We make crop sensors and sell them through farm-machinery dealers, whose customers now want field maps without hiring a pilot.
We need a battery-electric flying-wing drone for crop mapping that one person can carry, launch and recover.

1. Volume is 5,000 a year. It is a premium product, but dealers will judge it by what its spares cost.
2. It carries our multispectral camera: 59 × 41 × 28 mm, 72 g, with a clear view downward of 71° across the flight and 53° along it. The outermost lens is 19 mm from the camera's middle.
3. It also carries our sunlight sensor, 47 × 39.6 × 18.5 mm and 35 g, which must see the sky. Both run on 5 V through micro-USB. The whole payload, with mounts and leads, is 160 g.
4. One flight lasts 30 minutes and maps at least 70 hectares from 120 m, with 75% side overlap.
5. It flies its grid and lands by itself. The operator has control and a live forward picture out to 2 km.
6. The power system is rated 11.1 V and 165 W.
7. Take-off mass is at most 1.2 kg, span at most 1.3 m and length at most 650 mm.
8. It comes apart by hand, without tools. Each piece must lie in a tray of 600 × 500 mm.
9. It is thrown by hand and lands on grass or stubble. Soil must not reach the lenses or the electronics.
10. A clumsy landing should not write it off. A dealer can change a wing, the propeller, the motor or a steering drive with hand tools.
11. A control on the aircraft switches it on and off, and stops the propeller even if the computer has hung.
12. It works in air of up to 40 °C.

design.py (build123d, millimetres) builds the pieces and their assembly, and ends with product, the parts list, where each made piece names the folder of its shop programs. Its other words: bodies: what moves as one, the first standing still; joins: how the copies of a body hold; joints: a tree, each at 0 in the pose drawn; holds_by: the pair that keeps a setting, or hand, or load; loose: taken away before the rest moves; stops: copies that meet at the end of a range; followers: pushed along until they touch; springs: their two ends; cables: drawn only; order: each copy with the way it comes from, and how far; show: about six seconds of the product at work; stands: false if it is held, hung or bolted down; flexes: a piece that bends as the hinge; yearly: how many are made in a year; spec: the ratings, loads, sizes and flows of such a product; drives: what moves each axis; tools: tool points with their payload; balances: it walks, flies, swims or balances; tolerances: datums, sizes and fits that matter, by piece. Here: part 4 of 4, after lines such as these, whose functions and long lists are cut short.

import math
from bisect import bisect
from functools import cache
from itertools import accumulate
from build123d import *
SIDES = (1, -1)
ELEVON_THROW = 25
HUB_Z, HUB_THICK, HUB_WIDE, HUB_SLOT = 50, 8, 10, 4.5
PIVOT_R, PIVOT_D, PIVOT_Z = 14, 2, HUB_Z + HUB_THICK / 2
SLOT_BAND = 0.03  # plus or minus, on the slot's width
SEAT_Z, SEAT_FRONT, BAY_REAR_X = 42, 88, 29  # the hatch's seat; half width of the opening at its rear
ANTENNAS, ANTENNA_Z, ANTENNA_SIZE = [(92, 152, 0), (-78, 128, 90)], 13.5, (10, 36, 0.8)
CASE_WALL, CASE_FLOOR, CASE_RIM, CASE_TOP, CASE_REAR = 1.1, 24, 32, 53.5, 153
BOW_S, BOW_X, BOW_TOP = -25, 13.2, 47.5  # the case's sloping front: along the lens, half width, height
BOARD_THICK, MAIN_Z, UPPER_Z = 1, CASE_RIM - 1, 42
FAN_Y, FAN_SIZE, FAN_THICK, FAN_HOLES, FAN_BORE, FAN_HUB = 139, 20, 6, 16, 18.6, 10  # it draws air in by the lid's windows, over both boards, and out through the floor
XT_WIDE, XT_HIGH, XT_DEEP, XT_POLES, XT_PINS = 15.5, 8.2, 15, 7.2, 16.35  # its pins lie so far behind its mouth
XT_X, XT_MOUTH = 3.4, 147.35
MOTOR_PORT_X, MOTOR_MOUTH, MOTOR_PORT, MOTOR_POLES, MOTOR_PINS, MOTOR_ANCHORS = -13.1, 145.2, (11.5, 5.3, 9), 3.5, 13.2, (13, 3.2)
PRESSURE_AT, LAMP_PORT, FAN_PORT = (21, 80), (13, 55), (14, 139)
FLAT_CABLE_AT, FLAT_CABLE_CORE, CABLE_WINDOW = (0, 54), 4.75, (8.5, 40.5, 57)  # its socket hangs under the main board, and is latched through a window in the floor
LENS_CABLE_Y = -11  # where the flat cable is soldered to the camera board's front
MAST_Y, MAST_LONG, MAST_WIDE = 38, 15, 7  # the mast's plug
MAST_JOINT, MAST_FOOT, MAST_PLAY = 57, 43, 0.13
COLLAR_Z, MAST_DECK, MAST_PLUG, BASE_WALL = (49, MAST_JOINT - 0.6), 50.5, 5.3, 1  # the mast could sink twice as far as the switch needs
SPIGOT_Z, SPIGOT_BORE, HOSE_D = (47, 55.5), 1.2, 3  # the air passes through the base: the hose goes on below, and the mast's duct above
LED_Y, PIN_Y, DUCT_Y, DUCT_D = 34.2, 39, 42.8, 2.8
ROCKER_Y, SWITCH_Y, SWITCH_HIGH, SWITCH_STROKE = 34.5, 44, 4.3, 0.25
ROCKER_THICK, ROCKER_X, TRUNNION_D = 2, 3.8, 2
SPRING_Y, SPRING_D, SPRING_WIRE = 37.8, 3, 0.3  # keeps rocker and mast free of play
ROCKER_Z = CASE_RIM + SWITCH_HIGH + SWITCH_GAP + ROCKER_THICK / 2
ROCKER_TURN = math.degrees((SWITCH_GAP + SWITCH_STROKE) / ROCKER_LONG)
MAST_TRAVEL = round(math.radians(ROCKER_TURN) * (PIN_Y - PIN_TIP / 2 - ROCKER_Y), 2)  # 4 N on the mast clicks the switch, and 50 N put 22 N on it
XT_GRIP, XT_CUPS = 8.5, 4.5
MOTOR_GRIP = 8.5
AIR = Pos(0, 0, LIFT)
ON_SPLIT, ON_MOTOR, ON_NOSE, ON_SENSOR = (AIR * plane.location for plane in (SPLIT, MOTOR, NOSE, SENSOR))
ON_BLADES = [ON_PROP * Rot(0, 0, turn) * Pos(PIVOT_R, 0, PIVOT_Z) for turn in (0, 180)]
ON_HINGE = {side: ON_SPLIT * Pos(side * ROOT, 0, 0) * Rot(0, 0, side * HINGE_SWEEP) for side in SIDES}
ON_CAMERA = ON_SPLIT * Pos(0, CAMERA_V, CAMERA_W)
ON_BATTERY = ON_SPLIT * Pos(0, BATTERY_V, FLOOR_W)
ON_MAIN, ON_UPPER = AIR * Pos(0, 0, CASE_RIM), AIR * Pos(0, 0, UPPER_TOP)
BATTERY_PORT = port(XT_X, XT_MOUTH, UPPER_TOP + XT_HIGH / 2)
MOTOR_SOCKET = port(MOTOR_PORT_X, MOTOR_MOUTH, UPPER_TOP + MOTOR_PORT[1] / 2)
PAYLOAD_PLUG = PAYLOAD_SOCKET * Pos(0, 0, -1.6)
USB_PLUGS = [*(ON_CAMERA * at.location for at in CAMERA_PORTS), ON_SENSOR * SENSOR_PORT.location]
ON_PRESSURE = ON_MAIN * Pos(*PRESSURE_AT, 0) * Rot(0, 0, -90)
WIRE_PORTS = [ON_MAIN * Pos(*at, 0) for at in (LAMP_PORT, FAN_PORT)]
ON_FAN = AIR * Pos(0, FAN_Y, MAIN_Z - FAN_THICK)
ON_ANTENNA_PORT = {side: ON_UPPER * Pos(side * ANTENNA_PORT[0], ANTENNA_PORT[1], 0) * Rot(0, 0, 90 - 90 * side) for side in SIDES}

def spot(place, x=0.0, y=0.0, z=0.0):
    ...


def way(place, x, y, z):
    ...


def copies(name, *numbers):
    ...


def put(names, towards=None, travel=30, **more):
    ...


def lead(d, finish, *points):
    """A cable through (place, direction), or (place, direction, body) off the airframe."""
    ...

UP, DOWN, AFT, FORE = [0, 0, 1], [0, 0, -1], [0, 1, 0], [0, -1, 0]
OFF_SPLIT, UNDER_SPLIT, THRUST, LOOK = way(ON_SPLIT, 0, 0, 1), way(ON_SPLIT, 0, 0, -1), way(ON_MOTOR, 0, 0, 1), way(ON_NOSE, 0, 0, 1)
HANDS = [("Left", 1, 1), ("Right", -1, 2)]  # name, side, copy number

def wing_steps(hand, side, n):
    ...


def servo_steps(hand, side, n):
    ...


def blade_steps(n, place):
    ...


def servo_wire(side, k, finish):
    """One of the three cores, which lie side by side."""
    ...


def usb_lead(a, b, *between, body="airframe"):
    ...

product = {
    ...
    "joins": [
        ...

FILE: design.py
        *[[f"Magnet-{n}", f"Magnet-{n + 2}", "magnet"] for n in (9, 10)],
        *[[a, b, "press"] for a, b in [
            ("Stack header-1", "Stack socket-1"), ("Battery plug-1", "Battery socket-1"), ("Motor plug-1", "Motor socket-1"),
            *((f"{kind} plug-{n}", f"{kind} socket-{n}") for kind in ("Servo", "Antenna", "Wire") for n in (1, 2)),
            ("Angled USB plug-1", "Payload socket-1"), *zip(copies("USB plug", 1, 2, 3), ("Crop camera-1", "Crop camera-1", "Sunlight sensor-1"))]],
        *[[part, "Main board-1", "solder"] for part in ["Power switch-1", "Airspeed sensor-1", "Processor module-1", "Stack header-1", "Ultrasonic ranger-1", "Ground camera-1",
                                                          *copies("Rear socket", 1, 2), *copies("Wire socket", 1, 2)]],
        *[[part, "Power board-1", "solder"] for part in ["Stack socket-1", "Satellite antenna-1", "Battery socket-1", "Motor socket-1", "Payload socket-1", *copies("Servo socket", 1, 2), *copies("Antenna socket", 1, 2)]],
        # These three lie in their seats; the strap keeps the battery there, and the shut hatch the camera
        *[[a, b, "rests"] for a, b in (("Battery-1", "Tray-1"), ("Camera mount-1", "Tray-1"), ("Crop camera-1", "Camera mount-1"))],
    ],
    "joints": [
        {"name": "propeller", "type": "hinge", "on": "airframe", "moves": "propeller", "at": spot(ON_MOTOR), "axis": THRUST},
        *[{"name": f"{hand.lower()} elevon", "type": "hinge", "on": "airframe", "moves": f"{hand.lower()} elevon", "at": spot(ON_HINGE[side]),
           "axis": way(ON_HINGE[side], 1, 0, 0), "range": [-ELEVON_THROW, ELEVON_THROW], "flexes": f"Hinge strip-{n}"} for hand, side, n in HANDS],
        *[{"name": f"fold {n}", "type": "hinge", "on": "propeller", "moves": f"blade {n}", "at": spot(place), "axis": way(place, 0, -1, 0), "range": [0, 90],
           "holds_by": "load"} for n, place in enumerate(ON_BLADES, 1)],
        {"name": "hatch", "type": "slide", "on": "airframe", "moves": "hatch", "at": spot(AIR, 0, 170, SEAT_Z), "axis": UP, "range": [0, 60], "loose": True, "holds_by": ["Magnet-1", "Magnet-5"]},
        {"name": "mast", "type": "slide", "on": "airframe", "moves": "mast", "at": spot(AIR, 0, MAST_Y, MAST_JOINT), "axis": DOWN, "range": [0, MAST_TRAVEL], "holds_by": "hand"},  # the rocker's spring returns it
        {"name": "rocker", "type": "hinge", "on": "airframe", "moves": "rocker", "at": spot(AIR, 0, ROCKER_Y, ROCKER_Z), "axis": [-1, 0, 0], "range": [0, ROCKER_TURN + 0.3]},
        {"name": "switch", "type": "slide", "on": "airframe", "moves": "switch", "at": spot(ON_MAIN, 0, SWITCH_Y, SWITCH_HIGH), "axis": DOWN, "range": [0, SWITCH_STROKE]},
        {"name": "fan", "type": "hinge", "on": "airframe", "moves": "fan", "at": spot(ON_FAN), "axis": UP},
    ],
    "stops": [
        *[{"joint": f"fold {n}", "at": angle, "between": [f"Blade-{n}", "Hub-1"]} for n in (1, 2) for angle in (0, 90)],
        {"joint": "mast", "at": 0, "between": ["Mast base-1", "Autopilot lid-1"]},
        {"joint": "mast", "at": MAST_TRAVEL, "between": ["Mast base-1", "Rocker-1"]},  # the rocker then lies on the bottomed switch
    ],
    "followers": [
        {"joint": "rocker", "between": ["Rocker-1", "Mast base-1"], "toward": -1},
        {"joint": "switch", "between": ["Switch button-1", "Rocker-1"], "toward": -1},
    ],
    "springs": [{"copy": "Rocker spring-1", "from": ["airframe", spot(AIR, 0, SPRING_Y, CASE_FLOOR + CASE_WALL)], "to": ["rocker", spot(AIR, 0, SPRING_Y, ROCKER_Z - ROCKER_THICK / 2)]}],
    "drives": [
        {"joint": "propeller", "by": ["Motor base-1", "Motor bell-1"], "rated": 0.08, "peak": 0.11, "speed": 14200 * 6, "brake": False},
        *[{"joint": f"{hand.lower()} elevon", "by": [f"Servo-{n}", f"Servo output-{n}"], "rated": 0.08, "peak": 0.25, "speed": 500, "brake": False} for hand, _, n in HANDS],
    ],
    "tools": [{"on": "Crop camera-1", "at": spot(ON_CAMERA), "payload_kg": 0.16}],
    # The cheeks of both blade slots are cut in one set-up, and held closely for the bushes
    "tolerances": {"Hub": {"general": "ISO 2768-mK", "datums": [[0, HUB_WIDE / 2, 0]],
                           "features": [{"at": [a * (PIVOT_R + PIVOT_D), b * HUB_SLOT / 2, 0], "place": SLOT_BAND / 2} for a in SIDES for b in SIDES]}},
    "balances": True,
    "stands": False,
    # Supply rails
    #   11.1 V, 15 A: the battery (charged out of the aircraft; its protection board cuts off a short), through its two leads and the XT60 plug, to the power board,
    #     and through a 2 A fuse and the stacking connector to the main board.
    #     The bridge limits the motor to 15 A: 10,200 rpm and 7 N of thrust at launch. Cruise at 12 m/s takes about 42 W in all, for 34 minutes.
    #   Five step-down converters work from it, so that a short at a servo or at the payload leaves the processor running:
    #     5 V, 5 A on the power board for the servos (1.6 A), with a resettable fuse for each block.
    #     5 V, 5 A on the power board for the payload (2.6 A peak), with a resettable fuse; the processor switches it.
    #     3.3 V, 2 A on the power board for radio, satellite receiver and commutation (0.6 A).
    #     5 V, 2 A on the main board for processor module, fan and, through a current limiter, the receiver port (0.7 A).
    #     3.3 V, 2 A on the main board for cameras and sensors (0.35 A).
    # Loads and inputs
    #   Motor: six-transistor bridge with its gate driver and shunt on the power board, sensorless, braked electrically; three wires from the MR30 plug.
    #   Servos: the commutation chip's pulse outputs; a flat three-wire lead each. Each has its own potentiometer.
    #   Crop camera: supply and data by the USB lead from the payload port. Sunlight sensor: USB lead from the camera, with a loop for lifting the hatch.
    #   Nose camera: flat cable to the main board. Airspeed sensor: hose from the mast. Antennas: a coaxial lead each. Lamp and fan: two wires and a plug each.
    #   The two rear sockets lie under the hatch, and take angled plugs while the battery is in. They and the payload port each have an ESD clamp on their data lines.
    #   On, off and stop: the mast's switch works an on-off controller. A press enables the converters, and a press of 3 s drops them all, without the processor.
    #     Any press also pulls down the arming line, which gates the three bridge drivers; so does a processor in reset, or an open stacking connector.
    "cables": [
        # Plus, in red, lies on the XT60's flat side. The leads rise over the pack, and leave the plug room to come out.
        *[lead(2.3, colour, (spot(BATTERY_PORT, s * XT_POLES / 2, 0, -XT_GRIP - XT_CUPS), AFT), (spot(AIR, XT_X + s * XT_POLES / 2 - 1, 168.5, 55.5 + s), [-0.3, 0, 1]),
               (spot(AIR, -14, 166, 64 + 2 * s), [-1, -0.3, 0]), (spot(AIR, -34 - 2 * s, 160, 50), [-0.3, 0, -1]), (spot(ON_BATTERY, -41 - 2 * s, 0, 20), [-0.3, 1, 0]))
          for s, colour in zip(SIDES, ("red plastic", "black plastic"))],
        *[lead(1.7, colour, (spot(MOTOR_SOCKET, MOTOR_POLES * k, 0, -MOTOR_GRIP), AFT), (spot(AIR, -22 + 2 * k, 161.5 + 2 * k, 39), [-0.7, 0, -0.7]), (spot(AIR, -46, 161.5 + 2 * k, 28), [-1, 0.2, -0.3]),
               (spot(AIR, -61 + 2 * k, 185, 24), AFT), (spot(AIR, -59 + 2 * k, 245, 26), [0.1, 1, 0.1]), (spot(AIR, -32, 300, 33 + 2 * k), [0.3, 1, 0.1]),
               (spot(ON_SPLIT, -22.7, -16, 7 + 2 * k), THRUST), (spot(ON_SPLIT, -math.sqrt(12.8 ** 2 - (7 + 2 * k) ** 2), 2.5, 7 + 2 * k), [1, 0, 0]))
          for k, colour in ((-1, "red plastic"), (0, "yellow plastic"), (1, "black plastic"))],
        *[servo_wire(side, k, colour) for side in SIDES for k, colour in ((-1, "orange plastic"), (0, "red plastic"), (1, "brown plastic"))],
        lead(2.4, "black rubber", (spot(PAYLOAD_PLUG, 0, 12, -3.5), UP), (spot(AIR, 28, 153, 67), [1, 0.3, 0]), (spot(AIR, 41, 159, 48), [0.3, 0.2, -1]), (spot(AIR, 52, 165, 33.5), [1, 0.6, -0.2]),
             (spot(AIR, 62, 188, 31), AFT), (spot(AIR, 61, 222, 32), AFT), (spot(USB_PLUGS[0], 0, 0, -17), way(USB_PLUGS[0], 0, 0, 1))),
        usb_lead(USB_PLUGS[1], USB_PLUGS[2], (spot(AIR, -57, 226, 32.5), FORE), (spot(AIR, -46, 213, 35), [1, -0.1, 0.5]), (spot(AIR, -22, 207, 55), [1, -0.6, 0.4]),
                 (spot(AIR, -11, 190, 57), [0.2, -1, 0.05]), (spot(AIR, -6, 178, 67), [0.25, 0, 1]), (spot(AIR, -1, 189, 76), [0.1, 1, 0]), body="hatch"),
        *[lead(1.1, "grey plastic", (spot(ON_ANTENNA_PORT[side], 4, 0, 2), [side, 0, 0]), (spot(AIR, side * 41, 84, 36), [side * 0.4, 0.6, -0.7]),
               (spot(AIR, side * 64, 112, 25), [side * 0.7, 0.7, -0.2]), (spot(AIR, x, y, ANTENNA_Z + 1.4), [side * 0.3, 1, -0.2])) for side, (x, y, _) in zip(SIDES, ANTENNAS)],
        # Hose and lamp wires lie in loops, 45 longer than their way, and are connected while the lid is held 40 above the case.
        lead(HOSE_D, "clear", (spot(AIR, 0, DUCT_Y, MAST_DECK - 0.3), DOWN, "mast"), (spot(AIR, 0, DUCT_Y, SPIGOT_Z[0]), DOWN, "mast"),
             (spot(ON_MAIN, 0, DUCT_Y + 9.5, 5.5), AFT), (spot(ON_MAIN, -9.5, 61.5, 5), [-1, 0, 0]), (spot(ON_MAIN, -15, 61.5, 5), [-1, 0, 0]), (spot(ON_MAIN, -24.3, 70.8, 5), AFT),
             (spot(ON_MAIN, -15, PRESSURE_AT[1], 5), [1, 0, 0]), (spot(ON_PRESSURE, 0, -4.2, 5), [1, 0, 0])),
        *[lead(0.6, colour, (spot(AIR, s * 1.2, LED_Y, MAST_DECK - 5), DOWN, "mast"), (spot(AIR, 2.6 + 0.4 * s, 37.5, 41.2 + 0.4 * s), [0.6, 1, 0]), (spot(AIR, 9, 45, 42 + 0.4 * s), [0.4, 1, 0.4]),
               (spot(AIR, 11.5, 57, 49 + 0.4 * s), AFT), (spot(AIR, 15.5, 72, 49 + 0.4 * s), [1, 0, 0]), (spot(AIR, 18.5, 64, 49 + 0.4 * s), [-0.2, -1, 0]),
               (spot(WIRE_PORTS[0], s * 0.5, 0, 6.3), DOWN)) for s, colour in zip(SIDES, ("red plastic", "black plastic"))],
        *[lead(0.6, colour, (spot(ON_FAN, -5 + 0.4 * s, FAN_SIZE / 2, 2), [0, 1, 1]), (spot(ON_MAIN, -4.5 + 0.4 * s, 150.4, 1), UP), (spot(ON_MAIN, 2, 144.5 + 0.4 * s, 7.8), [1, -0.5, 0.1]),
               (spot(WIRE_PORTS[1], s * 0.5, 0, 6.3), [0.3, -0.6, -1])) for s, colour in zip(SIDES, ("red plastic", "black plastic"))],
        # The flat cable runs down the case's front and under its floor, flat all the way.
        *[lead(0.3, "#c87820 plastic", (spot(ON_NOSE, x, LENS_CABLE_Y, BOW_S + BOARD_THICK + 0.15), way(ON_NOSE, 0, -1, 0)), (spot(AIR, x, 38, CASE_FLOOR - 2.5), AFT),
               (spot(AIR, x, 44, CASE_FLOOR + 2), [0, 0.5, 1]), (spot(AIR, x, FLAT_CABLE_AT[1] - 4.4, MAIN_Z - 0.8), AFT)) for x in (-FLAT_CABLE_CORE, FLAT_CABLE_CORE)],
    ],
    "order": [
        put("Lower body-1"),
        put("Belly skid-1", DOWN, 30),
        put(copies("Antenna", 1, 2), UP, 40),
        {"group": "drive", "steps": [put("Motor mount-1"), put(["Motor base-1", "Motor windings-1", "Motor bell-1"], THRUST),
                                     put(copies("Motor screw", 1, 2, 3, 4), way(ON_MOTOR, 0, 0, -1)), put(copies("Tail rod", 1, 2), way(ON_MOTOR, 0, 0, -1))]},
        {"group": "frame", "steps": [put("Tray-1"), put(copies("Cross tube", 1, 2), UNDER_SPLIT), put("Root plate-1", [1, 0, 0]), put("Root plate-2", [-1, 0, 0]),
                                     put("@drive", THRUST, 70)]},
        put("@frame", UP, 60),
        {"group": "upper body", "steps": [put("Upper body-1"), put([*copies("Servo cradle", 1, 2), *copies("Magnet", 9, 10)], UNDER_SPLIT, 40), put(copies("Magnet", 1, 2, 3, 4), UP, 50)]},
        put("@upper body", UP, 90),
        *[step for hand in HANDS for step in servo_steps(*hand)],
        {"group": "tail cover", "steps": [put("Tail cover-1"), put(copies("Magnet", 11, 12), OFF_SPLIT), put("Tail skid-1", UNDER_SPLIT)]},
        put("@tail cover", UNDER_SPLIT, 40),
        put("Skid screw-1", UNDER_SPLIT),
        {"group": "nose", "steps": [put("Nose fairing-1"), put("Lens bezel-1", path=[way(ON_NOSE, 0, 0, -4), [0, 60, 0]])]},
        put("@nose", FORE, 150),
        put("Nose deck-1", UP, 50),
        {"group": "main board", "steps": [put("Main board-1"), put(["Power switch-1", "Switch button-1"], UP),
                                          put(["Airspeed sensor-1", "Processor module-1", "Stack header-1", *copies("Rear socket", 1, 2), *copies("Wire socket", 1, 2)], UP),
                                          put(["Ultrasonic ranger-1", "Ground camera-1"], DOWN), put(copies("Board spacer", 1, 2, 3, 4), UP)]},
        {"group": "power board", "steps": [put("Power board-1"), put("Stack socket-1", DOWN), put("Battery socket-1", UP),
                                           put(["Satellite antenna-1", "Motor socket-1", "Payload socket-1", *copies("Servo socket", 1, 2), *copies("Antenna socket", 1, 2)], UP)]},
        {"group": "button", "steps": [put("Mast base-1"), put("Status lamp-1", DOWN)]},
        {"group": "lid", "steps": [put("Autopilot lid-1"), put("Lid gauze-1", UP), put("@button", DOWN), put("Mast-1", UP)]},
        {"group": "autopilot", "steps": [put("Autopilot case-1"), put(["Fan frame-1", "Fan rotor-1"], UP), put("@main board", UP), put("Wire plug-2", UP),
                                         put("Rocker spring-1", UP), put("Rocker-1", UP), put("@power board", UP), put("Wire plug-1", UP),
                                         put("@lid", UP, 40), put(copies("Case screw", 1, 2, 3, 4), DOWN), put("Sensor gasket-1", DOWN),
                                         put("Camera board-1", LOOK), put("Lens holder-1", LOOK), put(copies("Lens screw", 1, 2), LOOK), put("Lens-1", LOOK),
                                         put("Cable cover-1", DOWN)]},
        put("@autopilot", path=[way(ON_NOSE, 0, 0, -8), [0, 40, 10], [0, 0, 80]]),
        put(copies("Autopilot screw", 1, 2), UP, 70),
        put(copies("Antenna plug", 1, 2), UP, 50),
        put("Motor plug-1", path=[[0, 8, 0], [0, 0, 50]]),
        put(copies("Servo plug", 1, 2), UP, 50),
        {"group": "propeller", "steps": [put("Hub-1"), *(step for n, place in enumerate(ON_BLADES, 1) for step in blade_steps(n, place))]},
        put("@propeller", THRUST),
        put("Hub nut-1", THRUST),
        put("Spinner cap-1", THRUST),
        put("Cap screw-1", THRUST),
        put("Battery-1", OFF_SPLIT, 80),
        put("Battery strap-1", in_place="tied"),
        {"group": "camera", "steps": [put("Camera mount-1"), put("Crop camera-1", OFF_SPLIT), *(put(f"USB plug-{n}", [side, 0, 0]) for n, side in zip((1, 2), SIDES))]},
        put("@camera", OFF_SPLIT, 90),
        put("Angled USB plug-1", path=[[0, 7, 0], [0, 0, 50]]),
        put("Battery plug-1", path=[[0, 8, 0], [0, 0, 50]]),
        {"group": "hatch", "steps": [put("Hatch-1"), put(copies("Magnet", 5, 6, 7, 8), DOWN), put("Hatch shell-1", UP), put("Sensor holder-1", DOWN, 40),
                                     put("Sunlight sensor-1", way(ON_SENSOR, 0, 0, -1), 40), put("USB plug-3", path=[way(ON_SENSOR, 0, -8, 0), [0, 0, -40]])]},
        put("@hatch", UP, 60),
        *[step for hand in HANDS for step in wing_steps(*hand)],
    ],
    "show": [
        {"move": {"fold 1": 90, "fold 2": 90}, "seconds": 0.6},
        {"move": {"mast": MAST_TRAVEL}, "seconds": 0.3},
        {"move": {"mast": 0}, "seconds": 0.2},
        {"light": True, "seconds": 0.3},
        {"move": {"propeller": 540, "fold 1": 0, "fold 2": 0}, "seconds": 0.8, "steady": True},
        {"move": {"propeller": 1800, "left elevon": 22, "right elevon": 22}, "seconds": 1, "steady": True},
        {"move": {"propeller": 3060, "left elevon": 22, "right elevon": -22}, "seconds": 1, "steady": True},
        {"move": {"propeller": 4320, "left elevon": -22, "right elevon": 22}, "seconds": 1, "steady": True},
        {"move": {"propeller": 5400, "left elevon": 0, "right elevon": 0}, "seconds": 0.9, "steady": True},
    ],
    "spec": {"grams": 1080, "size": [1150, 580, None], "volts": 11.1, "watts": 165},
}
